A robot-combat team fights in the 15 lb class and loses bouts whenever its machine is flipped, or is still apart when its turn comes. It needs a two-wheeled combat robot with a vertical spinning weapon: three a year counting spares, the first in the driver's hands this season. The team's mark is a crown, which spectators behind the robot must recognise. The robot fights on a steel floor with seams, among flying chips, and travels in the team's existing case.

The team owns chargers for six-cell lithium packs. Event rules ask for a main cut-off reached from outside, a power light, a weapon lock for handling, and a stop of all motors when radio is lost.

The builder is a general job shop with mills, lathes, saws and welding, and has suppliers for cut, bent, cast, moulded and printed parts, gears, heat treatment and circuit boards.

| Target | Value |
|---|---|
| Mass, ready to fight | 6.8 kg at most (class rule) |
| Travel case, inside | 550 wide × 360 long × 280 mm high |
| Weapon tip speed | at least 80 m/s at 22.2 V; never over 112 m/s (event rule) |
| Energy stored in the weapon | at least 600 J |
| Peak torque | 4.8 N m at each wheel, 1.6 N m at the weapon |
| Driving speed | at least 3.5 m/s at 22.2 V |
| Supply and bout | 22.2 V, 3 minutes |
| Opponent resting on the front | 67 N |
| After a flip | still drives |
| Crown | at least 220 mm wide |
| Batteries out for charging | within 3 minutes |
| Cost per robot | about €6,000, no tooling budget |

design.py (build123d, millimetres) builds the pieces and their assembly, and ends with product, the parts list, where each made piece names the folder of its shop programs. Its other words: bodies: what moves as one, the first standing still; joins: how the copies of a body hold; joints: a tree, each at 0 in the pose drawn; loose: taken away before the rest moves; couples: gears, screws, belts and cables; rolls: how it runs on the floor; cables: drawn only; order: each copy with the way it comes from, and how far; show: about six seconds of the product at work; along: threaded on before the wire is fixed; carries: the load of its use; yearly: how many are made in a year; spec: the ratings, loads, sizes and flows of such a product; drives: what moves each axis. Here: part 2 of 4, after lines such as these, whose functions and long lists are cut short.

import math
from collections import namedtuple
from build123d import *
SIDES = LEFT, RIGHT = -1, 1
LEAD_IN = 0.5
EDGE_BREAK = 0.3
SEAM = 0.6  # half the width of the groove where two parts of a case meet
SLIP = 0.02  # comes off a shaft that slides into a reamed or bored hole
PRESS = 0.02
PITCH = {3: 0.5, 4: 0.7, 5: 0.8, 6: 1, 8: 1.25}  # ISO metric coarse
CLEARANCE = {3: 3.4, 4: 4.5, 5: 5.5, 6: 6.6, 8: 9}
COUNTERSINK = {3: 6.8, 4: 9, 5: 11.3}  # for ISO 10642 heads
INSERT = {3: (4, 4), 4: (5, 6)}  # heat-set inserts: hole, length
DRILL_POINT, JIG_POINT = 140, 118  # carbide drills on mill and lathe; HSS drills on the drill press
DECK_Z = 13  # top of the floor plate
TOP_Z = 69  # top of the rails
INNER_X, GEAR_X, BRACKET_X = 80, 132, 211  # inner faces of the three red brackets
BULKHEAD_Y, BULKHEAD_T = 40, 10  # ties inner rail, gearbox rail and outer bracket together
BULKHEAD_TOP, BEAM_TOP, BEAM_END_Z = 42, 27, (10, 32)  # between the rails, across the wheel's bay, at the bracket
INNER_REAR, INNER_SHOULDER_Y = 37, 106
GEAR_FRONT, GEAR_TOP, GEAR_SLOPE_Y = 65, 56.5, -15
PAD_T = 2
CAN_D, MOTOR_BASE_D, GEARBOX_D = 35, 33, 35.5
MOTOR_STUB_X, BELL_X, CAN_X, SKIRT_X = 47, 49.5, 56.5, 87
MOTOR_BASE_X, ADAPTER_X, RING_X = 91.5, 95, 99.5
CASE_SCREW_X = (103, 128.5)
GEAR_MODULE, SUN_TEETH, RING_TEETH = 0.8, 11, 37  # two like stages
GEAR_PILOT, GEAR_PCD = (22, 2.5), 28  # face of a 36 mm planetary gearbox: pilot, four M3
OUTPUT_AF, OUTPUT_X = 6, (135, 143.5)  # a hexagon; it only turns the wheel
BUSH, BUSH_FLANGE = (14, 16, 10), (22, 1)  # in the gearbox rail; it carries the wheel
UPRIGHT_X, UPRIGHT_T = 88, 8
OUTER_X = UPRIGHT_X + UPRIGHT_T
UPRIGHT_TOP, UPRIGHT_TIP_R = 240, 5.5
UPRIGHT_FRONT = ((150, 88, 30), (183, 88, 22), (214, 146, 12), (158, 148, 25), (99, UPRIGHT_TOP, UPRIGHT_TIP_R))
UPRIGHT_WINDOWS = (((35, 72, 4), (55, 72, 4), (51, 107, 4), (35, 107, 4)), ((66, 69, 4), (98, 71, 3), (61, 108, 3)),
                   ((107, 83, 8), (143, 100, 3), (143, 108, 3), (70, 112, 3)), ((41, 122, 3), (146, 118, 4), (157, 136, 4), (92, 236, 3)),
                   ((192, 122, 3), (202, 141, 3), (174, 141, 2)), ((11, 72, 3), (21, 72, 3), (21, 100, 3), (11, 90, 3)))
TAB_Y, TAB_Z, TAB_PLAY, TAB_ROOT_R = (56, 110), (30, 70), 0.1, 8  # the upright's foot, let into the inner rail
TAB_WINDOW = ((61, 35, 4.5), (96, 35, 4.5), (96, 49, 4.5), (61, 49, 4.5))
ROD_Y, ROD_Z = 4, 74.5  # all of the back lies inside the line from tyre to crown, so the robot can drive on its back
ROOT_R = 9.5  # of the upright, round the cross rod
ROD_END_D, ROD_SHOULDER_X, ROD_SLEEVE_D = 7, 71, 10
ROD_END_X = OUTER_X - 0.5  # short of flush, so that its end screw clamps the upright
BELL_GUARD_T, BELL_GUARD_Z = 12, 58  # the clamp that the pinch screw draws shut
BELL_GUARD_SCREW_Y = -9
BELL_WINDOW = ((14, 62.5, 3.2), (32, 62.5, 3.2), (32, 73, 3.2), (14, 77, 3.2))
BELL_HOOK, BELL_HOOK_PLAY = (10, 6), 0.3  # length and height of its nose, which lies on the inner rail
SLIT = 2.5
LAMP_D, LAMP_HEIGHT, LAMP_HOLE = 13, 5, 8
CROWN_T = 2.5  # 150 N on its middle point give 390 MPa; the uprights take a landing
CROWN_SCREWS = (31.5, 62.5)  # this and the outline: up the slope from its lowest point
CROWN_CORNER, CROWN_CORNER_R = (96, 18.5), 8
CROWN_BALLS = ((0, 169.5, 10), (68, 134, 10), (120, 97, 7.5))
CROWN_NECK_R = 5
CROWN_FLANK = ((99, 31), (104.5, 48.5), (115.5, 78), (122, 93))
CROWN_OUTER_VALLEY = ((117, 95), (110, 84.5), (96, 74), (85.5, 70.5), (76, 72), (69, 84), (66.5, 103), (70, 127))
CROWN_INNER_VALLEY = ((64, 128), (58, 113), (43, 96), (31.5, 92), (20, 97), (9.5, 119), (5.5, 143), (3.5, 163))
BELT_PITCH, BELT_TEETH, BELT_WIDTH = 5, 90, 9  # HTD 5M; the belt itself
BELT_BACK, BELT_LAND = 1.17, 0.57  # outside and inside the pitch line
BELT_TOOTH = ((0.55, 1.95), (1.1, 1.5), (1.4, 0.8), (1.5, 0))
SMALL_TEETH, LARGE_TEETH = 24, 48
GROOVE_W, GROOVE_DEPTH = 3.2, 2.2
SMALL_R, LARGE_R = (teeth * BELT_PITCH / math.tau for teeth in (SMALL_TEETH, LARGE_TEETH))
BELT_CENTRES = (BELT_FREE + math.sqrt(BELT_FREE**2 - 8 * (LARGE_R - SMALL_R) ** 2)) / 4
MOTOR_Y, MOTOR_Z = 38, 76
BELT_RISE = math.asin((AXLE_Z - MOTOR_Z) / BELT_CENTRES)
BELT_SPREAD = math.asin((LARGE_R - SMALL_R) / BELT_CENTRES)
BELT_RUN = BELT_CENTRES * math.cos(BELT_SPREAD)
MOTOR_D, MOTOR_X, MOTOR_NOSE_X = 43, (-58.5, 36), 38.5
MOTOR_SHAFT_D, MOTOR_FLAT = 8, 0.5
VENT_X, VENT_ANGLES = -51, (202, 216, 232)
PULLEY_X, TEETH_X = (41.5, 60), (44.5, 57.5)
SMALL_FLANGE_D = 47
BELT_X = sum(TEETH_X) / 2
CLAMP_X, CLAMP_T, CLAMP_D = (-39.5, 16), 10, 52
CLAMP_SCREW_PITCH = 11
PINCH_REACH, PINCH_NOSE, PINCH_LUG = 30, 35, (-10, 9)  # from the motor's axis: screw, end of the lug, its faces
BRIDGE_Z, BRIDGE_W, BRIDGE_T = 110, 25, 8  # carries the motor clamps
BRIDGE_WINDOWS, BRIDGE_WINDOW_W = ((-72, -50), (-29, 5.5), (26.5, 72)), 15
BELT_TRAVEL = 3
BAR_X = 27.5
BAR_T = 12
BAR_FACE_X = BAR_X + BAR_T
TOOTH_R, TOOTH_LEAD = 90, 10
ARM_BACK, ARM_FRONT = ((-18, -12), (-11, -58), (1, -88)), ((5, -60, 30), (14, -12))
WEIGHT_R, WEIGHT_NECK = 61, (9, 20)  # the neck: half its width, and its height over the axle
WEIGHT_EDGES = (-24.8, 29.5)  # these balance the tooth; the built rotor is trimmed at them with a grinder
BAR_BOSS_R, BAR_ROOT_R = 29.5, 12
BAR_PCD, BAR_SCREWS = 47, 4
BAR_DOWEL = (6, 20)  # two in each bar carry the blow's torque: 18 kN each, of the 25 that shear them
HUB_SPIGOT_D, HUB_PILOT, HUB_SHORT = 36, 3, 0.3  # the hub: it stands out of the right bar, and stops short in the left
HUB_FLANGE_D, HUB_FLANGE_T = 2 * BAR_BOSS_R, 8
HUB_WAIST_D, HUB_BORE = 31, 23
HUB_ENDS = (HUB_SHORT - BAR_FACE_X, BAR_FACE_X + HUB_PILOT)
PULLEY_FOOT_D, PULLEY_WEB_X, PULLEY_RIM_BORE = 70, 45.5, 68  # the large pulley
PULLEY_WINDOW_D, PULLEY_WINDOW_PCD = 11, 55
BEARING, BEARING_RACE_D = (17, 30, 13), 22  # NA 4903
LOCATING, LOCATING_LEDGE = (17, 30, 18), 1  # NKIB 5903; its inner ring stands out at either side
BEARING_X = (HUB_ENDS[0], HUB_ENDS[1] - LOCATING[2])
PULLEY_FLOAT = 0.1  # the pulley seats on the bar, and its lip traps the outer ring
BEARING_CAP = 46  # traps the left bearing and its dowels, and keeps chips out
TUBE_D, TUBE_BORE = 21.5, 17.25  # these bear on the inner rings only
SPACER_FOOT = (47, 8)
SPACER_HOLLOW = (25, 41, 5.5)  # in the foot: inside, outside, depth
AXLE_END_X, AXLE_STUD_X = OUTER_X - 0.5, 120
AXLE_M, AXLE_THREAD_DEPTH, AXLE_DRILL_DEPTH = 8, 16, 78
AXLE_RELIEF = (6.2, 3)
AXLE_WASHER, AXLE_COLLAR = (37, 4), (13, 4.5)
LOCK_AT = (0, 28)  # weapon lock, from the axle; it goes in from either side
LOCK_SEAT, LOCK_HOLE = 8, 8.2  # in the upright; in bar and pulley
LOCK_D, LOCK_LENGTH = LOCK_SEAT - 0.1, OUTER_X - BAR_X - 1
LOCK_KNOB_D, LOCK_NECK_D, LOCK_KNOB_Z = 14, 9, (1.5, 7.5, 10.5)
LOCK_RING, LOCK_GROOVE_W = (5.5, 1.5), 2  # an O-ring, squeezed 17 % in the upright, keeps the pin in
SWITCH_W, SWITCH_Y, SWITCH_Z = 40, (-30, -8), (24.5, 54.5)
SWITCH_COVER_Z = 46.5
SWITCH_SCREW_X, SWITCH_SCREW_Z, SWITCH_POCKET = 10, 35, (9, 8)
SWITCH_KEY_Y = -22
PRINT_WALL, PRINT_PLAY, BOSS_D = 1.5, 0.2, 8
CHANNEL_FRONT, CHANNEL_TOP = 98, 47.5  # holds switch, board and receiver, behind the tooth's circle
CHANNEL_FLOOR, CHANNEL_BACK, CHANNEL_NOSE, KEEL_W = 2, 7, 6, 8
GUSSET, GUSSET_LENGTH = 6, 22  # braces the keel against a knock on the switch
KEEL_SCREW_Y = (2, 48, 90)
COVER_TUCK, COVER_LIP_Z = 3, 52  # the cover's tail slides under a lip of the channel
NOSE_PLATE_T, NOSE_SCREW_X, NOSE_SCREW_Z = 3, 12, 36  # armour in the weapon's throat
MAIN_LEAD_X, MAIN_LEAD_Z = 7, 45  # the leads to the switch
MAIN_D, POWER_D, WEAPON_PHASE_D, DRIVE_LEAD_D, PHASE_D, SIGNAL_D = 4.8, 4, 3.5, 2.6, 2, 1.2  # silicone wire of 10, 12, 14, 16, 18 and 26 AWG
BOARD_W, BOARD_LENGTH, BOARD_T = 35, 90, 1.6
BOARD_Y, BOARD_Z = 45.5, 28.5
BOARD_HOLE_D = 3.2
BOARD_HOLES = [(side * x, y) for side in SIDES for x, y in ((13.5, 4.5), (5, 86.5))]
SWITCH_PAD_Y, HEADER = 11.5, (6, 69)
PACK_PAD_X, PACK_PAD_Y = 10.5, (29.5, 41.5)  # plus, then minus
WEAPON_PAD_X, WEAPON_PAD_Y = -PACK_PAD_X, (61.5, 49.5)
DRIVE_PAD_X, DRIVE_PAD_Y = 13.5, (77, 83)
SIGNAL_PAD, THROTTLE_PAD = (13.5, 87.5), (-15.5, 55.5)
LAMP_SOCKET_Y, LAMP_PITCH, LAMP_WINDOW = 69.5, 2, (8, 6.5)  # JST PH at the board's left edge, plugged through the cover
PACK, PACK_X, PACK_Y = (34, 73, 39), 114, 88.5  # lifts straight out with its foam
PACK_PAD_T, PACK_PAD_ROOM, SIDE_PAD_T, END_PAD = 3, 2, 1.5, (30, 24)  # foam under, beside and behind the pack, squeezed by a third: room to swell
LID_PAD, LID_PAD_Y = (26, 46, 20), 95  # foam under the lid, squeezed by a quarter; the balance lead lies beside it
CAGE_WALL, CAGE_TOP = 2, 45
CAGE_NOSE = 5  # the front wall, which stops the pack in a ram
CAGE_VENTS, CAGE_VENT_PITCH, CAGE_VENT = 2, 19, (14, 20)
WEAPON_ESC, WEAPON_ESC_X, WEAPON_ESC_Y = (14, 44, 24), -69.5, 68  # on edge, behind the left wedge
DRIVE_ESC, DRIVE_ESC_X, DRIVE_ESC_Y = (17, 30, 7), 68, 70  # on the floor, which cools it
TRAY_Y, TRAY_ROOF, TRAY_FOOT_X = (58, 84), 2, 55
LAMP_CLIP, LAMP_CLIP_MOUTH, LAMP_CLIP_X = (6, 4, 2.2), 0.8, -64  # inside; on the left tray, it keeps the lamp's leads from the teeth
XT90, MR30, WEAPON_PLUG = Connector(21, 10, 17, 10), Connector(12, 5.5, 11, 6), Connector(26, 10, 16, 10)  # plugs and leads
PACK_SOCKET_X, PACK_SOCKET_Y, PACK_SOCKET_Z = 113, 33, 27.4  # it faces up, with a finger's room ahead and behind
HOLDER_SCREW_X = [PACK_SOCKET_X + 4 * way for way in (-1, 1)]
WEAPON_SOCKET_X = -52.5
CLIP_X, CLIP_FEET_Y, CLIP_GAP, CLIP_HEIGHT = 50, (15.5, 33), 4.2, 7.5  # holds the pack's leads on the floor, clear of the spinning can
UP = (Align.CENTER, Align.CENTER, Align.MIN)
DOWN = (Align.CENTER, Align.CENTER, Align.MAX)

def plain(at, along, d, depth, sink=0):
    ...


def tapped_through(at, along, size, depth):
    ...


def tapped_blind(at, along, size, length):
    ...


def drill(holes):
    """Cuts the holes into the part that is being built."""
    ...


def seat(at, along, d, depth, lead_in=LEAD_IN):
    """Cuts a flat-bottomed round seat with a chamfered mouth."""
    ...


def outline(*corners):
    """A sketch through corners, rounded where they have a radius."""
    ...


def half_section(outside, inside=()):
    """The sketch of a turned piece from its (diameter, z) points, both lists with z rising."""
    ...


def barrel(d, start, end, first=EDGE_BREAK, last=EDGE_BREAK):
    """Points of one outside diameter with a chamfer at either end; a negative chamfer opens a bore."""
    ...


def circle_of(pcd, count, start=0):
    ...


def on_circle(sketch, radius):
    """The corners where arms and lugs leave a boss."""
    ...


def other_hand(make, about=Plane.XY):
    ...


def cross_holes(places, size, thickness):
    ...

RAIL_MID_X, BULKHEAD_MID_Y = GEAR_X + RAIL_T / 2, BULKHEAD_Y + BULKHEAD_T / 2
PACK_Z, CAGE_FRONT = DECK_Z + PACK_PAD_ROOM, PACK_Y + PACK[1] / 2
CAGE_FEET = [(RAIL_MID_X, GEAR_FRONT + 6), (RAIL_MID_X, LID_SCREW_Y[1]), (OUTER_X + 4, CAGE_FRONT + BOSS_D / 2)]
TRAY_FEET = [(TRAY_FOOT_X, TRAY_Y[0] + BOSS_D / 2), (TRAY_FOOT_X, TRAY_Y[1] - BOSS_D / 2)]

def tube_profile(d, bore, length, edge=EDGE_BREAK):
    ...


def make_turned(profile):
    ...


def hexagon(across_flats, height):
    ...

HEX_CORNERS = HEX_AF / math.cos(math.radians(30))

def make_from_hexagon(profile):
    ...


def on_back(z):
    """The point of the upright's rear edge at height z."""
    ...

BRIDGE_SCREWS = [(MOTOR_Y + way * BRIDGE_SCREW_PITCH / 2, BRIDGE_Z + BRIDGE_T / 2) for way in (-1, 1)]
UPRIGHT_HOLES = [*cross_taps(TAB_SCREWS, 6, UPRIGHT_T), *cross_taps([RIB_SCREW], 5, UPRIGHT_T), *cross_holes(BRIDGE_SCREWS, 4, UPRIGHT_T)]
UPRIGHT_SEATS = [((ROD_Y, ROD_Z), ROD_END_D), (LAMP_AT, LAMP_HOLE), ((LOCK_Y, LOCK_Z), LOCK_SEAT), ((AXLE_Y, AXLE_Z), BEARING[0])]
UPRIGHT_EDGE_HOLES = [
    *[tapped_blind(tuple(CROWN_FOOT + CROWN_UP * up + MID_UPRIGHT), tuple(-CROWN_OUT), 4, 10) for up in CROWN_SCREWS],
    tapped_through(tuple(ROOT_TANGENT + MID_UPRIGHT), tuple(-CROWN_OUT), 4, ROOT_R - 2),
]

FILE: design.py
def upright_sketch():
    sill = ROD_Z - ROOT_R
    with BuildSketch() as sketch:
        add(outline((*on_back(sill), ROOT_R), (TAB_Y[0], sill, 5), (TAB_Y[0], TAB_Z[0], 6), (TAB_Y[1], TAB_Z[0], 6), (TAB_Y[1], TAB_Z[1], TAB_ROOT_R),
                    *UPRIGHT_FRONT, (*on_back(UPRIGHT_TOP), UPRIGHT_TIP_R)))
        for window in (*UPRIGHT_WINDOWS, TAB_WINDOW):
            add(outline(*window), mode=Mode.SUBTRACT)
    return sketch.sketch


def make_upright():
    with BuildPart() as upright:
        extrude(upright_sketch(), UPRIGHT_T)
        for at, d in UPRIGHT_SEATS:
            seat((*at, 0), (0, 0, 1), d, UPRIGHT_T)
            seat((*at, UPRIGHT_T), (0, 0, -1), d, UPRIGHT_T)
        drill([*UPRIGHT_HOLES, *UPRIGHT_EDGE_HOLES])
    return upright.part


CROWN_HOLES = [(side * (UPRIGHT_X + UPRIGHT_T / 2), up) for side in SIDES for up in CROWN_SCREWS]


def make_crown():
    with BuildPart() as crown:
        with BuildSketch() as sketch:
            with BuildLine():
                TangentArc((0, 0), CROWN_CORNER, tangent=(1, 0))
                Spline(CROWN_CORNER, *CROWN_FLANK)
                Line(CROWN_FLANK[-1], CROWN_OUTER_VALLEY[0])
                Spline(*CROWN_OUTER_VALLEY)
                Line(CROWN_OUTER_VALLEY[-1], CROWN_INNER_VALLEY[0])
                Spline(*CROWN_INNER_VALLEY)
                Polyline(CROWN_INNER_VALLEY[-1], CROWN_BALLS[0][:2], (0, 0))
            make_face()
            fillet(sketch.vertices().sort_by_distance((*CROWN_CORNER, 0))[0], CROWN_CORNER_R)
            for x, up, radius in CROWN_BALLS[1:]:
                with Locations((x, up)):
                    Circle(radius)
            mirror(about=Plane.YZ)
            with Locations(CROWN_BALLS[0][:2]):
                Circle(CROWN_BALLS[0][2])
            ends = {corner for edge in sketch.edges().filter_by(GeomType.BSPLINE) for corner in edge.vertices()}
            fillet([corner for corner in ends if corner.Y > CROWN_OUTER_VALLEY[1][1]], CROWN_NECK_R)
            with Locations(*CROWN_HOLES):
                Circle(CLEARANCE[4] / 2, mode=Mode.SUBTRACT)
        extrude(amount=CROWN_T)
    return crown.part


CROSS_ROD_PROFILE = ([
    *barrel(ROD_END_D - SLIP, -ROD_END_X, -ROD_SHOULDER_X, LEAD_IN, 0), *barrel(HEX_CORNERS + 0.2, -ROD_SHOULDER_X, ROD_SHOULDER_X, 0.3, 0.3),
    *barrel(ROD_END_D - SLIP, ROD_SHOULDER_X, ROD_END_X, 0, LEAD_IN),
], ())
CROSS_ROD_HOLE = tapped_blind((0, 0, ROD_END_X), (0, 0, -1), 4, 12.5)._replace(point=DRILL_POINT)


def make_cross_rod():
    with BuildPart() as rod:
        add(make_from_hexagon(CROSS_ROD_PROFILE))
        drill([CROSS_ROD_HOLE])
    return rod.part


ROD_SLEEVE_PROFILE = tube_profile(ROD_SLEEVE_D, ROD_END_D, UPRIGHT_X - ROD_SHOULDER_X)


def make_rod_sleeve():
    return make_turned(ROD_SLEEVE_PROFILE)


BELL_JAW_Z = BELL_GUARD_Z + 3.5
BELL_GUARD_HOLES = [plain((BELL_GUARD_SCREW_Y, BELL_GUARD_Z, BELL_GUARD_T / 2), (0, 1, 0), CLEARANCE[5], BELL_JAW_Z - BELL_GUARD_Z),
                    tapped_blind((BELL_GUARD_SCREW_Y, BELL_JAW_Z + SLIT, BELL_GUARD_T / 2), (0, 1, 0), 5, 11.5)]
BELL_SLIT = [(BELL_GUARD_SCREW_Y - 10, BELL_JAW_Z + SLIT / 2), (ROD_Y - 4, BELL_JAW_Z + SLIT / 2), (ROD_Y - 1, ROD_Z - 2)]


def bell_guard_sketch():
    rear, top = BELL_GUARD_SCREW_Y - 6.5, ROD_Z + 9
    front, hook, nose = INNER_REAR - BELL_HOOK_PLAY, TOP_Z + BELL_HOOK_PLAY, INNER_REAR + BELL_HOOK[0]
    with BuildSketch() as sketch:
        add(outline((rear, BELL_GUARD_Z, 1), (front, BELL_GUARD_Z, 1), (front, hook, 3.2), (nose, hook, 1), (nose, hook + BELL_HOOK[1], 3),
                    (ROD_Y + 6, top, 8), (rear, top, 8)))
        add(outline(*BELL_WINDOW), mode=Mode.SUBTRACT)
    return sketch.sketch


def make_bell_guard():
    """Clamps on the rod sleeve and shields the spinning can below it; the inner rail stops it from turning."""
    with BuildPart() as guard:
        with BuildSketch():
            add(bell_guard_sketch())
            with Locations((ROD_Y, ROD_Z)):
                Circle(ROD_SLEEVE_D / 2, mode=Mode.SUBTRACT)
            for start, end in zip(BELL_SLIT, BELL_SLIT[1:]):
                with Locations((Vector(start) + Vector(end)) / 2):
                    way = Vector(end) - Vector(start)
                    SlotCenterToCenter(way.length, SLIT, rotation=math.degrees(math.atan2(way.Y, way.X)), mode=Mode.SUBTRACT)
        extrude(amount=BELL_GUARD_T)
        drill(BELL_GUARD_HOLES)
    return guard.part


CLAMP_SCREWS = [(x, way * CLAMP_SCREW_PITCH / 2) for x in CLAMP_X for way in (-1, 1)]
BRIDGE_HOLES = [tapped_blind((side * UPRIGHT_X, y - MOTOR_Y, BRIDGE_T / 2), (-side, 0, 0), 4, 9.5) for side in SIDES for y, _ in BRIDGE_SCREWS]


def bridge_sketch():
    """Its slots let the motor slide back to tension the belt."""
    with BuildSketch() as sketch:
        Rectangle(2 * UPRIGHT_X, BRIDGE_W)
        for start, end in BRIDGE_WINDOWS:
            with Locations(((start + end) / 2, 0)):
                RectangleRounded(end - start, BRIDGE_WINDOW_W, 5.5, mode=Mode.SUBTRACT)
        with Locations(*CLAMP_SCREWS):
            SlotCenterToCenter(BELT_TRAVEL, CLEARANCE[4], rotation=90, mode=Mode.SUBTRACT)
    return sketch.sketch


def make_motor_bridge():
    with BuildPart() as bridge:
        extrude(bridge_sketch(), BRIDGE_T)
        drill(BRIDGE_HOLES)
    return bridge.part


CLAMP_TOP = BRIDGE_Z - MOTOR_Z
CLAMP_HOLES = [
    *[tapped_blind((way * CLAMP_SCREW_PITCH / 2, CLAMP_TOP, CLAMP_T / 2), (0, -1, 0), 4, 8.5) for way in (-1, 1)],
    plain((PINCH_REACH, PINCH_LUG[1], CLAMP_T / 2), (0, -1, 0), CLEARANCE[4], PINCH_LUG[1]),
    tapped_through((PINCH_REACH, -SLIT / 2, CLAMP_T / 2), (0, -1, 0), 4, -PINCH_LUG[0] - SLIT / 2),
]


def clamp_sketch():
    half, (low, high) = CLAMP_SCREW_PITCH / 2 + 4.5, PINCH_LUG
    with BuildSketch() as sketch:
        Circle(CLAMP_D / 2)
        add(outline((-half, 0), (half, 0), (half, CLAMP_TOP, 1), (-half, CLAMP_TOP, 1)))
        add(outline((0, low), (PINCH_NOSE, low, 1), (PINCH_NOSE, high, 1), (0, high)))
        fillet(on_circle(sketch, CLAMP_D / 2), 3.2)
    return sketch.sketch


def make_motor_clamp():
    with BuildPart() as clamp:
        extrude(clamp_sketch(), CLAMP_T)
        seat((0, 0, 0), (0, 0, 1), MOTOR_D, CLAMP_T)
        seat((0, 0, CLAMP_T), (0, 0, -1), MOTOR_D, CLAMP_T)
        Box(CLAMP_D, SLIT, CLAMP_T, align=(Align.MIN, Align.CENTER, Align.MIN), mode=Mode.SUBTRACT)
        drill(CLAMP_HOLES)
    return clamp.part


# ================================================================ weapon
BAR_BOLTS, BAR_DOWELS = circle_of(BAR_PCD, BAR_SCREWS, 45), circle_of(BAR_PCD, 2)
DOWEL_PRESS_D, DOWEL_SLIP_D = BAR_DOWEL[0] - PRESS, BAR_DOWEL[0] + SLIP  # under- and oversize reamers: tight in the hub, free in the bar
BAR_HOLES = [*cross_holes(BAR_BOLTS, 5, BAR_T), plain((*LOCK_AT, BAR_T), (0, 0, -1), LOCK_HOLE, BAR_T)]


def bar_sketch():
    tip = (TOOTH_LEAD, -math.sqrt(TOOTH_R**2 - TOOTH_LEAD**2))
    (rear, front), (neck, root) = WEIGHT_EDGES, WEIGHT_NECK
    with BuildSketch() as sketch:
        Circle(WEIGHT_R)
        add(outline((-neck, root), (neck, root), (front, WEIGHT_R), (rear, WEIGHT_R)), mode=Mode.INTERSECT)
        fillet(sketch.vertices().sort_by(Axis.Y)[-2:], 4)
        add(outline(*ARM_BACK, tip, *ARM_FRONT))
        Circle(BAR_BOSS_R)
        fillet(on_circle(sketch, BAR_BOSS_R), BAR_ROOT_R)
    return sketch.sketch


def make_weapon_bar():
    with BuildPart() as bar:
        extrude(bar_sketch(), BAR_T)
        seat((0, 0, 0), (0, 0, 1), HUB_SPIGOT_D, BAR_T)
        seat((0, 0, BAR_T), (0, 0, -1), HUB_SPIGOT_D, BAR_T)
        for at in BAR_DOWELS:
            seat((*at, 0), (0, 0, 1), DOWEL_SLIP_D, BAR_T, EDGE_BREAK)
            seat((*at, BAR_T), (0, 0, -1), DOWEL_SLIP_D, BAR_T, EDGE_BREAK)
        drill(BAR_HOLES)
    return bar.part


BEARING_SEAT_D = BEARING[1] - PRESS  # N7: the outer rings turn with the load
HUB_WAIST_X, HUB_SEAT_X, REGISTER_X = BAR_X - HUB_FLANGE_T, (BEARING_X[0] + BEARING[2], BEARING_X[1]), HUB_ENDS[1] + PULLEY_FLOAT
HUB_PROFILE = (
    [*barrel(HUB_SPIGOT_D - SLIP, HUB_ENDS[0], -BAR_X, LEAD_IN, 0), *barrel(HUB_FLANGE_D, -BAR_X, -HUB_WAIST_X, LEAD_IN, 0),
     *barrel(HUB_WAIST_D, -HUB_WAIST_X, HUB_WAIST_X, 0, 0), *barrel(HUB_FLANGE_D, HUB_WAIST_X, BAR_X, 0, LEAD_IN),
     *barrel(HUB_SPIGOT_D - SLIP, BAR_X, HUB_ENDS[1], 0, LEAD_IN)],
    [*barrel(BEARING_SEAT_D, HUB_ENDS[0], HUB_SEAT_X[0], -LEAD_IN, 0), *barrel(HUB_BORE, *HUB_SEAT_X, 0, 0), *barrel(BEARING_SEAT_D, HUB_SEAT_X[1], HUB_ENDS[1], 0, -LEAD_IN)],
)
HUB_HOLES = [tapped_through((*at, side * BAR_X), (0, 0, -side), 5, HUB_FLANGE_T) for side in SIDES for at in BAR_BOLTS]


def make_weapon_hub():
    with BuildPart() as hub:
        revolve(half_section(*HUB_PROFILE), Axis.Z)
        for side in SIDES:
            for at in BAR_DOWELS:
                seat((*at, side * BAR_X), (0, 0, -side), DOWEL_PRESS_D, HUB_FLANGE_T, 0)
        drill(HUB_HOLES)
    return hub.part


def make_bearing_cap():
    with BuildPart() as cap:
        with BuildSketch():
            RectangleRounded(BEARING_CAP, BEARING_CAP, 6)
            Circle(HUB_BORE / 2, mode=Mode.SUBTRACT)
            with Locations(*BAR_BOLTS):
                Circle(CLEARANCE[5] / 2, mode=Mode.SUBTRACT)
        extrude(amount=PAD_T)
    return cap.part


LARGE_TIP_D, SMALL_TIP_D = 2 * (LARGE_R - BELT_LAND), 2 * (SMALL_R - BELT_LAND)
STRAND_TURN = math.degrees(math.pi / 2 + BELT_RISE + BELT_SPREAD)  # where the upper strand meets both pulleys
SMALL_GROOVE_TURN = STRAND_TURN + 180 / SMALL_TEETH
LARGE_GROOVE_TURN = (STRAND_TURN + math.degrees((BELT_RUN - BELT_PITCH / 2) / LARGE_R)) % (360 / LARGE_TEETH)
PULLEY_PROFILE = (
    [*barrel(PULLEY_FOOT_D, BAR_FACE_X, TEETH_X[0], LEAD_IN, 0), *barrel(LARGE_TIP_D, *TEETH_X)],
    [*barrel(HUB_SPIGOT_D, BAR_FACE_X, REGISTER_X, -LEAD_IN, 0), *barrel(HUB_BORE, REGISTER_X, PULLEY_WEB_X, 0, 0),
     *barrel(PULLEY_RIM_BORE, PULLEY_WEB_X, TEETH_X[1], 0, -EDGE_BREAK)],
)
PULLEY_HOLES = [plain((*at, PULLEY_WEB_X), (0, 0, -1), d, PULLEY_WEB_X - BAR_FACE_X) for d, places in (
    (CLEARANCE[5], BAR_BOLTS), (LOCK_HOLE, circle_of(2 * LOCK_AT[1], 2, 90)), (PULLEY_WINDOW_D, circle_of(PULLEY_WINDOW_PCD, 8, 22.5))) for at in places]


def grooves_sketch(tip_d, teeth, turn):
    """Round-bottomed grooves for an HTD 5M belt; their flanks are straight"""
    with BuildSketch() as grooves:
        with PolarLocations(tip_d / 2, teeth, turn):
            SlotOverall(2 * GROOVE_DEPTH, GROOVE_W)
    return grooves.sketch


def make_weapon_pulley():
    with BuildPart() as pulley:
        revolve(half_section(*PULLEY_PROFILE), Axis.Z)
        extrude(Plane.XY.offset(TEETH_X[0]) * grooves_sketch(LARGE_TIP_D, LARGE_TEETH, LARGE_GROOVE_TURN), TEETH_X[1] - TEETH_X[0], mode=Mode.SUBTRACT)
        drill(PULLEY_HOLES)
    return pulley.part


RELIEF_X = -AXLE_END_X - AXLE_RELIEF[1]
AXLE_PROFILE = ([*barrel(AXLE_M, -AXLE_STUD_X, RELIEF_X, 1, 0), *barrel(AXLE_RELIEF[0], RELIEF_X, -AXLE_END_X, 0, 0),
                 *barrel(BEARING[0] - SLIP, -AXLE_END_X, AXLE_END_X, 1, 1)], ())
AXLE_HOLE = tapped_blind((0, 0, AXLE_END_X), (0, 0, -1), AXLE_M, AXLE_THREAD_DEPTH)._replace(depth=AXLE_DRILL_DEPTH, point=DRILL_POINT)


def make_weapon_axle():
    with BuildPart() as axle:
        revolve(half_section(*AXLE_PROFILE), Axis.Z)
        drill([AXLE_HOLE])
    return axle.part


def spacer_profile(length):
    foot_d, foot_t = SPACER_FOOT
    return [*barrel(foot_d, 0, foot_t, EDGE_BREAK, 1), *barrel(TUBE_D, foot_t, length, 0)], barrel(TUBE_BORE, 0, length, -LEAD_IN, -EDGE_BREAK)


SPACER_LEFT_PROFILE, SPACER_RIGHT_PROFILE = spacer_profile(UPRIGHT_X + HUB_ENDS[0]), spacer_profile(UPRIGHT_X - HUB_ENDS[1] - LOCATING_LEDGE)
HUB_TUBE_PROFILE = tube_profile(TUBE_D, TUBE_BORE, HUB_SEAT_X[1] - LOCATING_LEDGE - HUB_SEAT_X[0])
AXLE_WASHER_T = AXLE_WASHER[1] + AXLE_COLLAR[1]
AXLE_WASHER_PROFILE = ([*barrel(AXLE_WASHER[0], 0, AXLE_WASHER[1], EDGE_BREAK, 2.5), *barrel(AXLE_COLLAR[0], AXLE_WASHER[1], AXLE_WASHER_T, 0)],
                       barrel(AXLE_M + 0.4, 0, AXLE_WASHER_T, -EDGE_BREAK, -EDGE_BREAK))


def make_axle_spacer(profile):
    inside, outside, depth = SPACER_HOLLOW
    with BuildPart() as spacer:
        revolve(half_section(*profile), Axis.Z)
        with BuildSketch():
            Circle(outside / 2)
            Circle(inside / 2, mode=Mode.SUBTRACT)
        extrude(amount=depth, mode=Mode.SUBTRACT)
    return spacer.part


def make_axle_spacer_left():
    return make_axle_spacer(SPACER_LEFT_PROFILE)


def make_axle_spacer_right():
    return make_axle_spacer(SPACER_RIGHT_PROFILE)


def make_hub_tube():
    return make_turned(HUB_TUBE_PROFILE)


def make_axle_washer():
    return make_turned(AXLE_WASHER_PROFILE)


LOCK_GROOVE_Z = [(way * LOCK_GROOVE_W - UPRIGHT_T) / 2 for way in (-1, 1)]
LOCK_PIN_PROFILE = ([
    *barrel(LOCK_D, -LOCK_LENGTH, LOCK_GROOVE_Z[0], 1, 0), *barrel(LOCK_RING[0], *LOCK_GROOVE_Z, 0, 0), *barrel(LOCK_D, LOCK_GROOVE_Z[1], 0, 0, 0),
    *barrel(LOCK_KNOB_D, 0, LOCK_KNOB_Z[0], 0, 0), *barrel(LOCK_NECK_D, *LOCK_KNOB_Z[:2], 0, 0), *barrel(LOCK_KNOB_D, *LOCK_KNOB_Z[1:], 0, 1),
], ())


def make_lock_pin():
    return make_turned(LOCK_PIN_PROFILE)


# ================================================================ holders of the electrics
BOARD_TOP, COVER_TOP = BOARD_Z + BOARD_T, CHANNEL_TOP + PRINT_WALL
SWITCH_SCREWS, NOSE_SCREWS = ([(side * x, z) for side in SIDES] for x, z in ((SWITCH_SCREW_X, SWITCH_SCREW_Z), (NOSE_SCREW_X, NOSE_SCREW_Z)))
CHANNEL_Y = (SWITCH_Y[1] + CHANNEL_BACK, CHANNEL_FRONT - CHANNEL_NOSE)  # inside
COVER_SCREW_Y = CHANNEL_FRONT - CHANNEL_NOSE / 2
# Pads of the leads that leave the board downward: x, y, the lead's diameter
LOW_PADS = [*[(side * PACK_PAD_X, y, POWER_D) for side in SIDES for y in PACK_PAD_Y], *[(WEAPON_PAD_X, y, POWER_D) for y in WEAPON_PAD_Y],
            *[(side * DRIVE_PAD_X, y, DRIVE_LEAD_D) for side in SIDES for y in DRIVE_PAD_Y],
            *[(side * SIGNAL_PAD[0], SIGNAL_PAD[1], SIGNAL_D) for side in SIDES], (*THROTTLE_PAD, SIGNAL_D)]


def insert_seat(at, along):
    seat(at, along, INSERT[3][0], INSERT[3][1] + 2, 0)


def make_channel():
    """The board drops in with its leads on: their slots are open to the side."""
    rear, low, (back, nose) = SWITCH_Y[1], SWITCH_Z[0], CHANNEL_Y
    half, foot, tuck = SWITCH_W / 2 - PRINT_WALL - PRINT_PLAY, KEEL_W / 2 + GUSSET, back - COVER_TUCK
    with BuildPart() as channel:
        extrude(Plane.YZ * outline((rear, low), (back, low), (back, CHANNEL_TOP), (tuck, CHANNEL_TOP), (tuck, COVER_TOP + PRINT_PLAY), (back, COVER_TOP + 2 * PRINT_PLAY),
                                   (back, COVER_LIP_Z), (rear, COVER_LIP_Z)), SWITCH_W / 2, both=True)
        extrude(Plane.YZ * outline((back, low), (CHANNEL_FRONT, low), (CHANNEL_FRONT, CHANNEL_TOP), (nose, CHANNEL_TOP), (nose, low + CHANNEL_FLOOR),
                                   (back, low + CHANNEL_FLOOR)), half, both=True)
        extrude(Plane.YZ * outline((rear + 2, DECK_Z), (CHANNEL_FRONT - 2, DECK_Z), (CHANNEL_FRONT, low), (rear + 2, low)), KEEL_W / 2, both=True)
        extrude(Plane.XZ.offset(-rear - 2) * outline((-foot, DECK_Z), (foot, DECK_Z), (foot, DECK_Z + 2), (0, DECK_Z + 2 + foot), (-foot, DECK_Z + 2)), GUSSET_LENGTH, dir=(0, 1, 0))
        with BuildSketch(Plane.XY.offset(low)):
            for x, y, d in LOW_PADS:
                with Locations((x + math.copysign(SWITCH_W / 4, x), y)):
                    SlotCenterToCenter(SWITCH_W / 2, d + 1)
        extrude(amount=CHANNEL_FLOOR, mode=Mode.SUBTRACT)
        with BuildSketch(Plane.XZ.offset(-rear)):  # notches for the switch's leads
            with Locations(*[(side * MAIN_LEAD_X, COVER_LIP_Z) for side in SIDES]):
                SlotCenterToCenter(2 * (COVER_LIP_Z - MAIN_LEAD_Z + 2), MAIN_D + 1, rotation=90)
        extrude(amount=-CHANNEL_BACK, mode=Mode.SUBTRACT)
        for at in BOARD_HOLES:
            with Locations((*at, low)):
                Cylinder(BOSS_D / 2, BOARD_Z - low, align=UP)
            insert_seat((*at, BOARD_Z), (0, 0, -1))
        for x, z in SWITCH_SCREWS:
            seat((x, rear, z), (0, 1, 0), INSERT[4][0], CHANNEL_BACK, 0)
        for x, z in NOSE_SCREWS:
            insert_seat((x, CHANNEL_FRONT, z), (0, -1, 0))
        for y in KEEL_SCREW_Y:
            insert_seat((0, y, DECK_Z), (0, 0, 1))
        insert_seat((0, COVER_SCREW_Y, CHANNEL_TOP), (0, 0, -1))
    return channel.part


def make_channel_cover():
    """It slides on from ahead, with the weapon in place."""
    rear, low = CHANNEL_Y[0] + PRINT_PLAY, SWITCH_Z[0]
    with BuildPart() as cover:
        extrude(Plane.YZ * outline((rear, low), (CHANNEL_FRONT, low), (CHANNEL_FRONT, COVER_TOP), (rear - COVER_TUCK, COVER_TOP), (rear - COVER_TUCK, CHANNEL_TOP),
                                   (rear, CHANNEL_TOP)), SWITCH_W / 2, both=True)
        with Locations((0, 0, CHANNEL_TOP)):
            Box(SWITCH_W - 2 * PRINT_WALL, 2 * CHANNEL_FRONT, CHANNEL_TOP, align=DOWN, mode=Mode.SUBTRACT)
        with BuildSketch(Plane.YZ):
            with Locations((LAMP_SOCKET_Y, BOARD_TOP - 0.5 + LAMP_WINDOW[1] / 2)):
                RectangleRounded(*LAMP_WINDOW, 1)
        extrude(amount=-SWITCH_W, mode=Mode.SUBTRACT)
        seat((0, COVER_SCREW_Y, COVER_TOP), (0, 0, -1), CLEARANCE[3], PRINT_WALL, 0)
    return cover.part


def make_nose_plate():
    """Drawn as seen from behind."""
    with BuildPart() as plate:
        with BuildSketch():
            with Locations((0, (SWITCH_Z[0] + COVER_TOP) / 2)):
                RectangleRounded(SWITCH_W, COVER_TOP - SWITCH_Z[0], 1)
            with Locations(*NOSE_SCREWS):
                Circle(CLEARANCE[3] / 2, mode=Mode.SUBTRACT)
        extrude(amount=NOSE_PLATE_T)
    return plate.part


def make_battery_cage_right():
    """It shuts the pack's bay ahead and outside; bulkhead, upright and gearbox rail do the rest."""
    heel, post, toe = CAGE_FEET
    side, corner, nose, rear = GEAR_X + CAGE_WALL, post[0] + BOSS_D / 2, CAGE_FRONT + CAGE_NOSE, GEAR_FRONT + 2
    with BuildPart() as cage:
        extrude(Plane.XY.offset(DECK_Z) * outline((GEAR_X, rear), (side, rear), (side, post[1]), (corner, post[1]), (corner, nose, CAGE_NOSE), (OUTER_X, nose),
                                                  (OUTER_X, CAGE_FRONT), (GEAR_X, CAGE_FRONT)), CAGE_TOP - DECK_Z, dir=(0, 0, 1))
        for (x, y), top in ((heel, DECK_Z + BOSS_D), (post, TOP_Z)):
            with BuildSketch(Plane.XY.offset(DECK_Z)):
                with Locations(((GEAR_X + x + BOSS_D / 2) / 2, y)):
                    RectangleRounded(x + BOSS_D / 2 - GEAR_X, BOSS_D, 1.5)
            extrude(amount=top - DECK_Z)
        with Locations((*toe, DECK_Z)):
            Box(BOSS_D, BOSS_D, BOSS_D, align=UP)
        with BuildSketch(Plane.YZ.offset(GEAR_X)):  # air
            with Locations(((heel[1] + post[1]) / 2, (DECK_Z + CAGE_TOP) / 2)), GridLocations(CAGE_VENT_PITCH, 0, CAGE_VENTS, 1):
                RectangleRounded(*CAGE_VENT, 3)
        extrude(amount=CAGE_WALL, mode=Mode.SUBTRACT)
        for at in CAGE_FEET:
            insert_seat((*at, DECK_Z), (0, 0, 1))
        seat((*post, TOP_Z), (0, 0, -1), INSERT[3][0], 2 * INSERT[3][1], 0)
    return cage.part


def make_battery_cage_left():
    return other_hand(make_battery_cage_right, Plane.YZ)


def make_foam(width, length, thickness):
    with BuildPart() as pad:
        with BuildSketch():
            RectangleRounded(width, length, 2)
        extrude(amount=thickness)
    return pad.part


def make_battery_pad():
    return make_foam(*PACK[:2], PACK_PAD_T)


def make_side_pad():
    return make_foam(*PACK[1:], SIDE_PAD_T)


def make_end_pad():
    return make_foam(*END_PAD, PACK_PAD_T)


def make_lid_pad():
    return make_foam(*LID_PAD)


HOLDER_TOP = PACK_SOCKET_Z + XT90.socket
HOLDER_SCREWS = [(x - PACK_SOCKET_X, BULKHEAD_MID_Y) for x in HOLDER_SCREW_X]

def make_socket_holder():
    """It hangs from the bulkhead's top; the socket is glued in it."""
    width, depth = XT90.width + 2 * CAGE_WALL, 2 * (BULKHEAD_Y - PACK_SOCKET_Y)
    with BuildPart() as holder:
        with BuildSketch(Plane.XY.offset(HOLDER_TOP)):
            with Locations((0, PACK_SOCKET_Y)):
                RectangleRounded(width, depth, 1.5)
        extrude(amount=2 - XT90.socket)
        with BuildSketch(Plane.XY.offset(HOLDER_TOP)):
            with Locations((0, PACK_SOCKET_Y)):
                RectangleRounded(width, BULKHEAD_Y + BULKHEAD_T - PACK_SOCKET_Y, 1.5, align=(Align.CENTER, Align.MIN))
        extrude(amount=BULKHEAD_TOP - HOLDER_TOP)
        with BuildSketch():
            with Locations((0, PACK_SOCKET_Y)):
                RectangleRounded(XT90.width + PRINT_PLAY, XT90.height + PRINT_PLAY, 0.8)
        extrude(amount=HOLDER_TOP, mode=Mode.SUBTRACT)
        drill([plain((*at, HOLDER_TOP), (0, 0, -1), CLEARANCE[3], HOLDER_TOP - BULKHEAD_TOP, COUNTERSINK[3]) for at in HOLDER_SCREWS])
    return holder.part


TRAY_TOP = DECK_Z + DRIVE_ESC[2] + TRAY_ROOF
WEAPON_PLUG_Z = TRAY_TOP + WEAPON_PLUG.width / 2
LAMP_CLIP_Y, LAMP_CLIP_Z = TRAY_Y[0] + PRINT_WALL + LAMP_CLIP[1] / 2, TRAY_TOP + WEAPON_ESC[2] + PRINT_PLAY + PRINT_WALL


def make_controller_tray(side):
    """It clamps the drive's controller to the floor. The left one has sleeves for the weapon's controller and its socket, and a clip for the lamp's leads."""
    (rear, front), inner = TRAY_Y, TRAY_FOOT_X - BOSS_D / 2
    outer, grow = DRIVE_ESC_X + DRIVE_ESC[0] / 2 + PRINT_PLAY + PRINT_WALL, 2 * (PRINT_PLAY + PRINT_WALL)
    sleeves = ((WEAPON_ESC_X, WEAPON_ESC[0], WEAPON_ESC[2], front - rear), (WEAPON_SOCKET_X, WEAPON_PLUG.height, WEAPON_PLUG.width, BOSS_D)) if side == LEFT else ()
    with BuildPart() as tray:
        with Locations((side * (inner + outer) / 2, (rear + front) / 2, DECK_Z)):
            Box(outer - inner, front - rear, TRAY_TOP - DECK_Z, align=UP)
        with Locations((side * DRIVE_ESC_X, DRIVE_ESC_Y, DECK_Z)):
            Box(DRIVE_ESC[0] + 2 * PRINT_PLAY, *DRIVE_ESC[1:], align=UP, mode=Mode.SUBTRACT)
        for x, width, height, length in sleeves:
            with Locations((x, front - length / 2, TRAY_TOP - TRAY_ROOF)):
                Box(width + grow, length, TRAY_ROOF + height + grow / 2, align=UP)
            with Locations((x, front - length / 2, TRAY_TOP)):
                Box(width + 2 * PRINT_PLAY, length, height + PRINT_PLAY, align=UP, mode=Mode.SUBTRACT)
        if side == LEFT:  # the soft leads are pressed in through its mouth
            length, width, height = LAMP_CLIP
            with Locations((LAMP_CLIP_X, LAMP_CLIP_Y, LAMP_CLIP_Z)):
                Box(length, width + 2 * PRINT_WALL, height + PRINT_WALL, align=UP)
                Box(*LAMP_CLIP, align=UP, mode=Mode.SUBTRACT)
                Box(length, LAMP_CLIP_MOUTH, height + PRINT_WALL, align=UP, mode=Mode.SUBTRACT)
        for x, y in TRAY_FEET:
            insert_seat((side * x, y, DECK_Z), (0, 0, 1))
    return tray.part


def make_controller_tray_left():
    return make_controller_tray(LEFT)


def make_controller_tray_right():
    return make_controller_tray(RIGHT)


def make_lead_clip():
    rear, front = CLIP_FEET_Y
    with BuildPart() as clip:
        with BuildSketch():
            with Locations((0, (rear + front) / 2)):
                SlotCenterToCenter(front - rear, BOSS_D, rotation=90)
        extrude(amount=CLIP_HEIGHT)
        with BuildSketch(Plane.YZ):
            with Locations(((rear + front) / 2, 0)):
                RectangleRounded(front - rear - BOSS_D, 2 * CLIP_GAP, 1)
        extrude(amount=BOSS_D, both=True, mode=Mode.SUBTRACT)
        for y in CLIP_FEET_Y:
            insert_seat((0, y, 0), (0, 0, 1))
    return clip.part


def make_power_board():
    plated = {MAIN_D: 4.4, POWER_D: 3.75, DRIVE_LEAD_D: 2.15}  # holes for the heavy leads
    with BuildPart() as board:
        with BuildSketch():
            Rectangle(BOARD_W, BOARD_LENGTH)
            with Locations(*[(x, y - BOARD_Y) for x, y in BOARD_HOLES]):
                Circle(BOARD_HOLE_D / 2, mode=Mode.SUBTRACT)
            for x, y, d in (*LOW_PADS, *[(side * MAIN_LEAD_X, SWITCH_PAD_Y, MAIN_D) for side in SIDES]):
                if d in plated:
                    with Locations((x, y - BOARD_Y)):
                        Circle(plated[d] / 2, mode=Mode.SUBTRACT)
        extrude(amount=BOARD_T)
    return board.part


# ================================================================ bought units
# Drive gearmotor: Z is the distance from the robot's middle.
MOTOR_SHAFT = 5
DRIVE_CORE, DRIVE_SLOTS, MAGNET_BORE = (28, 62, 86), 12, 29  # diameter, from, to
DRIVE_TUBE_D, DRIVE_TUBE_X = 10, 58
SUN_D, RING_D = GEAR_MODULE * SUN_TEETH, GEAR_MODULE * RING_TEETH
STAGE_X = ((101, 108), (112, 120))
CARRIER_T = 3
NOSE_X = STAGE_X[1][1] + CARRIER_T + 0.5
NOSE_BEARING = (8, 16, 4)  # 688
NOSE_BEARING_X = (NOSE_X, GEAR_X + GEAR_PILOT[1] - NOSE_BEARING[2])


def make_drive_stator():
    (core_d, start, end), base = DRIVE_CORE, MOTOR_BASE_X + 0.3
    with BuildPart() as stator:
        revolve(half_section([*barrel(DRIVE_TUBE_D, DRIVE_TUBE_X, start, 0, 0), *barrel(core_d, start, end, 0, 0), *barrel(DRIVE_TUBE_D, end, base, 0, 0),
                              *barrel(MOTOR_BASE_D, base, ADAPTER_X, 0, 0)], barrel(MOTOR_SHAFT + 0.1, DRIVE_TUBE_X, ADAPTER_X, 0, 0)), Axis.Z)
        with Locations((0, 0, start)), PolarLocations(core_d / 2, DRIVE_SLOTS):  # between the wound teeth
            Box(core_d - DRIVE_TUBE_D - 5, 1.6, end - start, align=UP, mode=Mode.SUBTRACT)
        with Locations((0, 0, MOTOR_BASE_X)), PolarLocations(16, 4, 45):  # vents
            Cylinder(5, 2.5, align=UP, mode=Mode.SUBTRACT)
    return stator.part


def make_drive_can():
    return make_turned((barrel(CAN_D, CAN_X, SKIRT_X, 0, 0), barrel(MAGNET_BORE, CAN_X, SKIRT_X, 0, 0)))


def make_drive_skirt():
    return make_turned((barrel(CAN_D, SKIRT_X, MOTOR_BASE_X - 0.3, 0, 0.8), barrel(30, SKIRT_X, MOTOR_BASE_X - 0.3, 0, 0)))


def make_drive_bell():
    with BuildPart() as bell:
        revolve(half_section([(20, BELL_X), (CAN_D - 2, BELL_X + 2.5), (CAN_D, BELL_X + 4), (CAN_D, CAN_X)],
                             [(MOTOR_SHAFT, BELL_X), (MOTOR_SHAFT, BELL_X + 4), (MAGNET_BORE, BELL_X + 5), (MAGNET_BORE, CAN_X)]), Axis.Z)
        with Locations((0, 0, BELL_X)), PolarLocations(11, 10):
            Cylinder(2.4, CAN_X - BELL_X, align=UP, mode=Mode.SUBTRACT)
    return bell.part


def make_drive_pinion():
    return make_turned(([*barrel(MOTOR_SHAFT, MOTOR_STUB_X, STAGE_X[0][0], last=0), *barrel(SUN_D, STAGE_X[0][0], STAGE_X[0][1] - 0.5)], ()))


def make_gearbox_case():
    pilot_end = GEAR_X + GEAR_PILOT[1]
    with BuildPart() as case:
        revolve(half_section([*barrel(GEARBOX_D, ADAPTER_X, RING_X, last=SEAM), *barrel(GEARBOX_D, RING_X, GEAR_X, first=SEAM), *barrel(GEAR_PILOT[0] - SLIP, GEAR_X, pilot_end, 0)],
                             [(10, ADAPTER_X), (10, RING_X + 1), (RING_D, RING_X + 1), (RING_D, NOSE_X), (14, NOSE_X), (14, pilot_end)]), Axis.Z)
        for x in NOSE_BEARING_X:
            seat((0, 0, x), (0, 0, 1), *NOSE_BEARING[1:], 0)
        for at in circle_of(GEAR_PCD, 4, 45):
            seat((*at, GEAR_X), (0, 0, -1), 3, 7, 0)
        for x in CASE_SCREW_X:
            for at in circle_of(GEARBOX_D, 4):
                seat((*at, x), (-at[0], -at[1], 0), 5.6, 1.8, 0)
    return case.part


def make_case_screw():
    with BuildPart() as head:
        Cylinder(2.8, 1.5, align=UP)
        with Locations((0, 0, 1.5)):
            Box(3.4, 0.9, 1, align=DOWN, mode=Mode.SUBTRACT)
            Box(0.9, 3.4, 1, align=DOWN, mode=Mode.SUBTRACT)
    return head.part


def add_planets(start, end):
    with Locations((0, 0, start)), PolarLocations((SUN_D + RING_D) / 4, 3):
        Cylinder((RING_D - SUN_D) / 4 - 0.1, end - start, align=UP)


def make_first_stage():
    carrier = STAGE_X[0][1]
    with BuildPart() as stage:
        revolve(half_section([*barrel(RING_D - 3, carrier, carrier + CARRIER_T, 0, 0), *barrel(SUN_D, carrier + CARRIER_T, STAGE_X[1][1] - 0.1, 0)]), Axis.Z)
        add_planets(*STAGE_X[0])
    return stage.part


def make_gearbox_output():
    carrier = STAGE_X[1][1]
    with BuildPart() as output:
        revolve(half_section(barrel(OUTPUT_AF + 1, *OUTPUT_X, 0, LEAD_IN)), Axis.Z)
        extrude(hexagon(OUTPUT_AF, 0), OUTPUT_X[1], mode=Mode.INTERSECT)
        revolve(half_section([*barrel(RING_D - 3, carrier, NOSE_X - 0.1, 0, 0), *barrel(NOSE_BEARING[0], NOSE_X - 0.1, OUTPUT_X[0], 0, 0)]), Axis.Z)
        add_planets(*STAGE_X[1])
    return output.part


def make_wheel_bush():
    (bore, d, length), (flange_d, flange_t) = BUSH, BUSH_FLANGE
    return make_turned(([*barrel(d + PRESS, flange_t - length, 0, LEAD_IN, 0), *barrel(flange_d, 0, flange_t, 0, 0)], barrel(bore, flange_t - length, flange_t, 0, -LEAD_IN)))


# Weapon motor: Z is the robot's x.
ROTOR_X, ROTOR_D, MOTOR_CAP_T = (-46, 26), 20, 2.5


def make_weapon_stator():
    front, bore = MOTOR_X[1], MOTOR_SHAFT_D + 0.05
    return make_turned((barrel(MOTOR_D, ROTOR_X[0], front, 0, 0.8), [*barrel(ROTOR_D + 1, ROTOR_X[0], ROTOR_X[1] + 0.1, 0, 0), *barrel(bore, ROTOR_X[1] + 0.1, front, 0, 0)]))


def make_weapon_end_bell():
    rear, rotor = MOTOR_X[0] + MOTOR_CAP_T, ROTOR_X[0] - 0.1
    with BuildPart() as bell:
        revolve(half_section(barrel(MOTOR_D, rear, ROTOR_X[0], 0, 0),
                             [*barrel(MOTOR_SHAFT_D + 0.05, rear, rotor, 0, 0), *barrel(ROTOR_D + 1, rotor, ROTOR_X[0], 0, 0)]), Axis.Z)
        with BuildSketch(Plane.XZ.rotated((0, 0, VENT_ANGLES[0] - 12))):  # recess round the vents
            with Locations((MOTOR_D / 2, VENT_X)):
                Rectangle(2, 8)
        revolve(axis=Axis.Z, revolution_arc=VENT_ANGLES[-1] - VENT_ANGLES[0] + 24, mode=Mode.SUBTRACT)
        for turn in VENT_ANGLES:
            (y, z), = circle_of(MOTOR_D, 1, turn)
            seat((y, z, VENT_X), (-y, -z, 0), 3.8, 6, 0)
    return bell.part


def make_weapon_motor_cap():
    return make_turned((barrel(MOTOR_D, MOTOR_X[0], MOTOR_X[0] + MOTOR_CAP_T, 0.8, 0), ()))


def make_weapon_motor_nose():
    return make_turned((barrel(MOTOR_D - 3, MOTOR_X[1], MOTOR_NOSE_X, 0), barrel(MOTOR_SHAFT_D + 1, MOTOR_X[1], MOTOR_NOSE_X, 0, 0)))


def make_weapon_rotor():
    with BuildPart() as rotor:
        revolve(half_section([*barrel(MOTOR_SHAFT_D, MOTOR_X[0] + 4, ROTOR_X[0], last=0), *barrel(ROTOR_D, *ROTOR_X, 0, 0),
                              *barrel(MOTOR_SHAFT_D, ROTOR_X[1], PULLEY_X[1], 0, LEAD_IN)]), Axis.Z)
        with Locations((MOTOR_SHAFT_D / 2 - MOTOR_FLAT, 0, PULLEY_X[0])):
            Box(MOTOR_SHAFT_D, MOTOR_SHAFT_D, MOTOR_D, align=(Align.MIN, Align.CENTER, Align.MIN), mode=Mode.SUBTRACT)
    return rotor.part


def make_motor_pulley():
    with BuildPart() as pulley:
        revolve(half_section([*barrel(SMALL_FLANGE_D, PULLEY_X[0], TEETH_X[0], 1, 1), *barrel(SMALL_TIP_D, *TEETH_X, 0, 0),
                              *barrel(SMALL_FLANGE_D - 4, TEETH_X[1], PULLEY_X[1], 1, 1)], barrel(MOTOR_SHAFT_D + SLIP, *PULLEY_X, -LEAD_IN, -LEAD_IN)), Axis.Z)
        extrude(Plane.XY.offset(TEETH_X[0]) * grooves_sketch(SMALL_TIP_D, SMALL_TEETH, 0), TEETH_X[1] - TEETH_X[0], mode=Mode.SUBTRACT)
        seat((0, 0, BELT_X), (1, 0, 0), 5, SMALL_R, 0)
    return pulley.part


def belt_point(along, out):
    """The point so far along the pitch line, clockwise from the start of the upper strand, and so far outside it."""
    sin, cos = math.sin(BELT_SPREAD), math.cos(BELT_SPREAD)
    large_wrap = LARGE_R * (math.pi + 2 * BELT_SPREAD)
    if along < BELT_RUN:
        return along * cos - (SMALL_R + out) * sin, along * sin + (SMALL_R + out) * cos
    along -= BELT_RUN
    if along < large_wrap:
        turn = math.pi / 2 + BELT_SPREAD - along / LARGE_R
        return BELT_CENTRES + (LARGE_R + out) * math.cos(turn), (LARGE_R + out) * math.sin(turn)
    along -= large_wrap
    if along < BELT_RUN:
        return BELT_CENTRES - along * cos - (LARGE_R + out) * sin, along * sin - (LARGE_R + out) * cos
    turn = -math.pi / 2 - BELT_SPREAD - (along - BELT_RUN) / SMALL_R
    return (SMALL_R + out) * math.cos(turn), (SMALL_R + out) * math.sin(turn)


def make_belt():
    tooth = [*[(-u, depth) for u, depth in BELT_TOOTH[::-1]], *BELT_TOOTH]
    small, large = belt_point(0, BELT_BACK), belt_point(BELT_RUN, BELT_BACK)
    with BuildPart() as belt:
        with BuildSketch():
            with BuildLine():
                Line(small, large)
                ThreePointArc(large, (BELT_CENTRES + LARGE_R + BELT_BACK, 0), (large[0], -large[1]))
                Line((large[0], -large[1]), (small[0], -small[1]))
                ThreePointArc((small[0], -small[1]), (-SMALL_R - BELT_BACK, 0), small)
            make_face()
            Polygon(*[belt_point((k + 0.5) * BELT_PITCH + u, -BELT_LAND - depth) for k in range(BELT_TEETH) for u, depth in tooth], align=None, mode=Mode.SUBTRACT)
        extrude(amount=BELT_WIDTH / 2, both=True)
    return belt.part


def make_bearing_ring(size, outer):
    bore, d, width = size
    land = (d - bore) / 3
    inside, outside = (bore + land + 0.1, d) if outer else (bore, bore + land)
    return make_turned((barrel(outside, 0, width, *[EDGE_BREAK * outer] * 2), barrel(inside, 0, width, 0, 0)))


def make_needle_ring(size, outer, ledge=0):
    bore, d, width = size
    if outer:
        return make_turned((barrel(d, 0, width), barrel(BEARING_RACE_D + 0.1, 0, width, 0, 0)))
    return make_turned((barrel(BEARING_RACE_D, -ledge, width + ledge, 0, 0), barrel(bore, -ledge, width + ledge, -EDGE_BREAK, -EDGE_BREAK)))


SWITCH_DEPTH = SWITCH_Y[1] - SWITCH_Y[0]
CONTACT_M, CONTACT_LENGTH = 8, 12


def make_switch_body():
    with BuildPart() as body:
        with Locations((0, sum(SWITCH_Y) / 2, SWITCH_Z[0])):
            Box(SWITCH_W, SWITCH_DEPTH, SWITCH_Z[1] - SWITCH_Z[0], align=UP)
        with BuildSketch(Plane.XY.offset(SWITCH_COVER_Z)):  # seam of the cover
            with Locations((0, sum(SWITCH_Y) / 2)):
                Rectangle(SWITCH_W, SWITCH_DEPTH)
                Rectangle(SWITCH_W - 1.6, SWITCH_DEPTH - 1.6, mode=Mode.SUBTRACT)
        extrude(amount=SEAM, both=True, mode=Mode.SUBTRACT)
        for x, z in SWITCH_SCREWS:
            seat((x, SWITCH_Y[0], z), (0, 1, 0), *SWITCH_POCKET, 0)
            seat((x, SWITCH_Y[0], z), (0, 1, 0), CLEARANCE[4], SWITCH_DEPTH, 0)
        seat((0, SWITCH_KEY_Y, SWITCH_COVER_Z), (0, 0, -1), CONTACT_M, CONTACT_LENGTH - 3, 0)
        seat((0, SWITCH_KEY_Y, SWITCH_COVER_Z), (0, 0, 1), CONTACT_M + 0.5, 3 + 3 * PITCH[CONTACT_M], 0)
        seat((0, SWITCH_KEY_Y, SWITCH_Z[1]), (0, 0, -1), 6, SWITCH_Z[1] - SWITCH_COVER_Z, 0)
    return body.part


def make_block(size, radius=1.5):
    """A pack, controller or receiver in its heat-shrink sleeve."""
    with BuildPart() as block:
        Box(*size, align=UP)
        fillet(block.edges().filter_by(Axis.Y), radius)
    return block.part


def connector_section(size, inset=0):
    """Two cut corners key the plug."""
    half_w, half_h = size.width / 2 - inset, size.height / 2 - inset
    cut = half_h * 0.6
    return outline((-half_w, -half_h, 1), (half_w - cut, -half_h), (half_w, cut - half_h), (half_w, half_h - cut), (half_w - cut, half_h), (-half_w, half_h, 1))


def make_socket(size):
    with BuildPart() as socket:
        extrude(connector_section(size), size.socket)
        extrude(Plane.XY.offset(size.socket) * connector_section(size, 0.7), -size.socket / 2, mode=Mode.SUBTRACT)
    return socket.part


def make_plug(size):
    with BuildPart() as plug:
        extrude(Plane.XY.offset(size.socket) * connector_section(size), size.plug)
        extrude(Plane.XY.offset(size.socket) * connector_section(size, 0.7 - PRESS), 0.5 - size.socket / 2)
    return plug.part


def make_lamp():
    """Three barbed rings hold it in its hole."""
    root, crest = LAMP_HOLE - 0.6, LAMP_HOLE + 4 * PRESS
    barbs = [(d, start + along) for start in (-8, -5.5, -3) for d, along in ((root, 0), (crest, 1), (crest, 2), (root, 2))]
    return make_turned(([*barbs, (root, 0), *barrel(LAMP_D, 0, LAMP_HEIGHT, 0, LEAD_IN)], ()))


def make_lock_ring():
    bore, cord = LOCK_RING
    with BuildPart() as ring:
        Torus((bore + cord) / 2, cord / 2)
    return ring.part


# ================================================================ fasteners
# Every screw in metal is set with medium thread locker; next to polycarbonate, with a locker that is made for plastics.
# A screw that clamps plastic takes 0.25 N m (M3, and the switch's), 0.6 (M4) or 1 (M5, M6): half of what the plastic bears. The guard's pinch screw is finger-tight.
# The side guard's M8 main screw seats on a thin sleeve, and takes 5 N m.
KEY_SIZE = {"cap": {3: 2.5, 4: 3, 5: 4, 6: 5}, "low": {3: 2, 4: 2.5, 5: 3, 6: 4, 8: 5}, "set": {4: 2, 5: 2.5, 8: 4}}
CAP_HEAD_D = {3: 5.5, 4: 7, 5: 8.5, 6: 10}
BUTTON_HEAD_D = {4: 7.6, 5: 9.5, 6: 10.5, 8: 14}
FLANGED_HEAD_D = {4: 9.4, 5: 11.8}
NUT_SIZES = {5: (8, 4.7, 6.2), 6: (10, 5.2, 7), 8: (13, 6.8, 9.2)}  # across flats, hexagon, overall


def shank(size, length):
    return [(0.78 * size, -length), (size, 0.11 * size - length)]


def cut_socket(across_flats, top, depth):
    with BuildSketch(Plane.XY.offset(top)) as socket:
        RegularPolygon(across_flats / 2, 6, major_radius=False)
    extrude(socket.sketch, -depth, mode=Mode.SUBTRACT)
    with Locations((0, 0, top)):
        Cone(0, 0.6 * across_flats, 0.6 * across_flats, align=DOWN, mode=Mode.SUBTRACT)
    with Locations((0, 0, top - depth)):
        Cone(0, 0.49 * across_flats, 0.25 * across_flats, align=DOWN, mode=Mode.SUBTRACT)


def make_cap_screw(size, length):
    with BuildPart() as screw:
        revolve(half_section([*shank(size, length), (size, 0), *barrel(CAP_HEAD_D[size], 0, size, 0, size / 12)]), Axis.Z)
        cut_socket(KEY_SIZE["cap"][size], size, 0.55 * size)
    return screw.part


def make_button_screw(size, length, flange_d=0):
    head_r, height = BUTTON_HEAD_D[size] / 2, 0.55 * size
    rim = [(flange_d / 2, 0), (flange_d / 2, 0.6), (head_r, 1)] if flange_d else [(head_r, 0), (head_r, 0.15 * height)]
    with BuildPart() as screw:
        with BuildSketch(Plane.XZ):
            with BuildLine():
                Polyline((0.4 * size, height), (0, height), (0, -length), *[(d / 2, z) for d, z in shank(size, length)], (size / 2, 0), *rim)
                RadiusArc(rim[-1], (0.4 * size, height), -1.1 * size)
            make_face()
        revolve(axis=Axis.Z)
        cut_socket(KEY_SIZE["low"][size], height, 0.7 * height)
    return screw.part


def make_flanged_screw(length, size=5):
    return make_button_screw(size, length, FLANGED_HEAD_D[size])


def make_flush_screw(size, length):
    with BuildPart() as screw:
        revolve(half_section([*shank(size, length), (size, -0.62 * size), (2.24 * size, 0)]), Axis.Z)
        cut_socket(KEY_SIZE["low"][size], 0, 0.44 * size)
    return screw.part


def make_set_screw(size, length):
    with BuildPart() as screw:
        revolve(half_section([*shank(size, length), (size, 0)]), Axis.Z)
        cut_socket(KEY_SIZE["set"][size], 0, 0.55 * size)
    return screw.part


def make_tapping_screw(size, length):
    head_d, height = 1.9 * size, 0.83 * size
    with BuildPart() as screw:
        revolve(half_section([(0.7 * size, -length), (size, 0.4 * size - length), (size, 0), (head_d, 0), (head_d, 0.55 * height), (0.66 * head_d, height)]), Axis.Z)
        with Locations((0, 0, height)):
            Box(size, size / 4, height / 2, align=DOWN, mode=Mode.SUBTRACT)
            Box(size / 4, size, height / 2, align=DOWN, mode=Mode.SUBTRACT)
    return screw.part
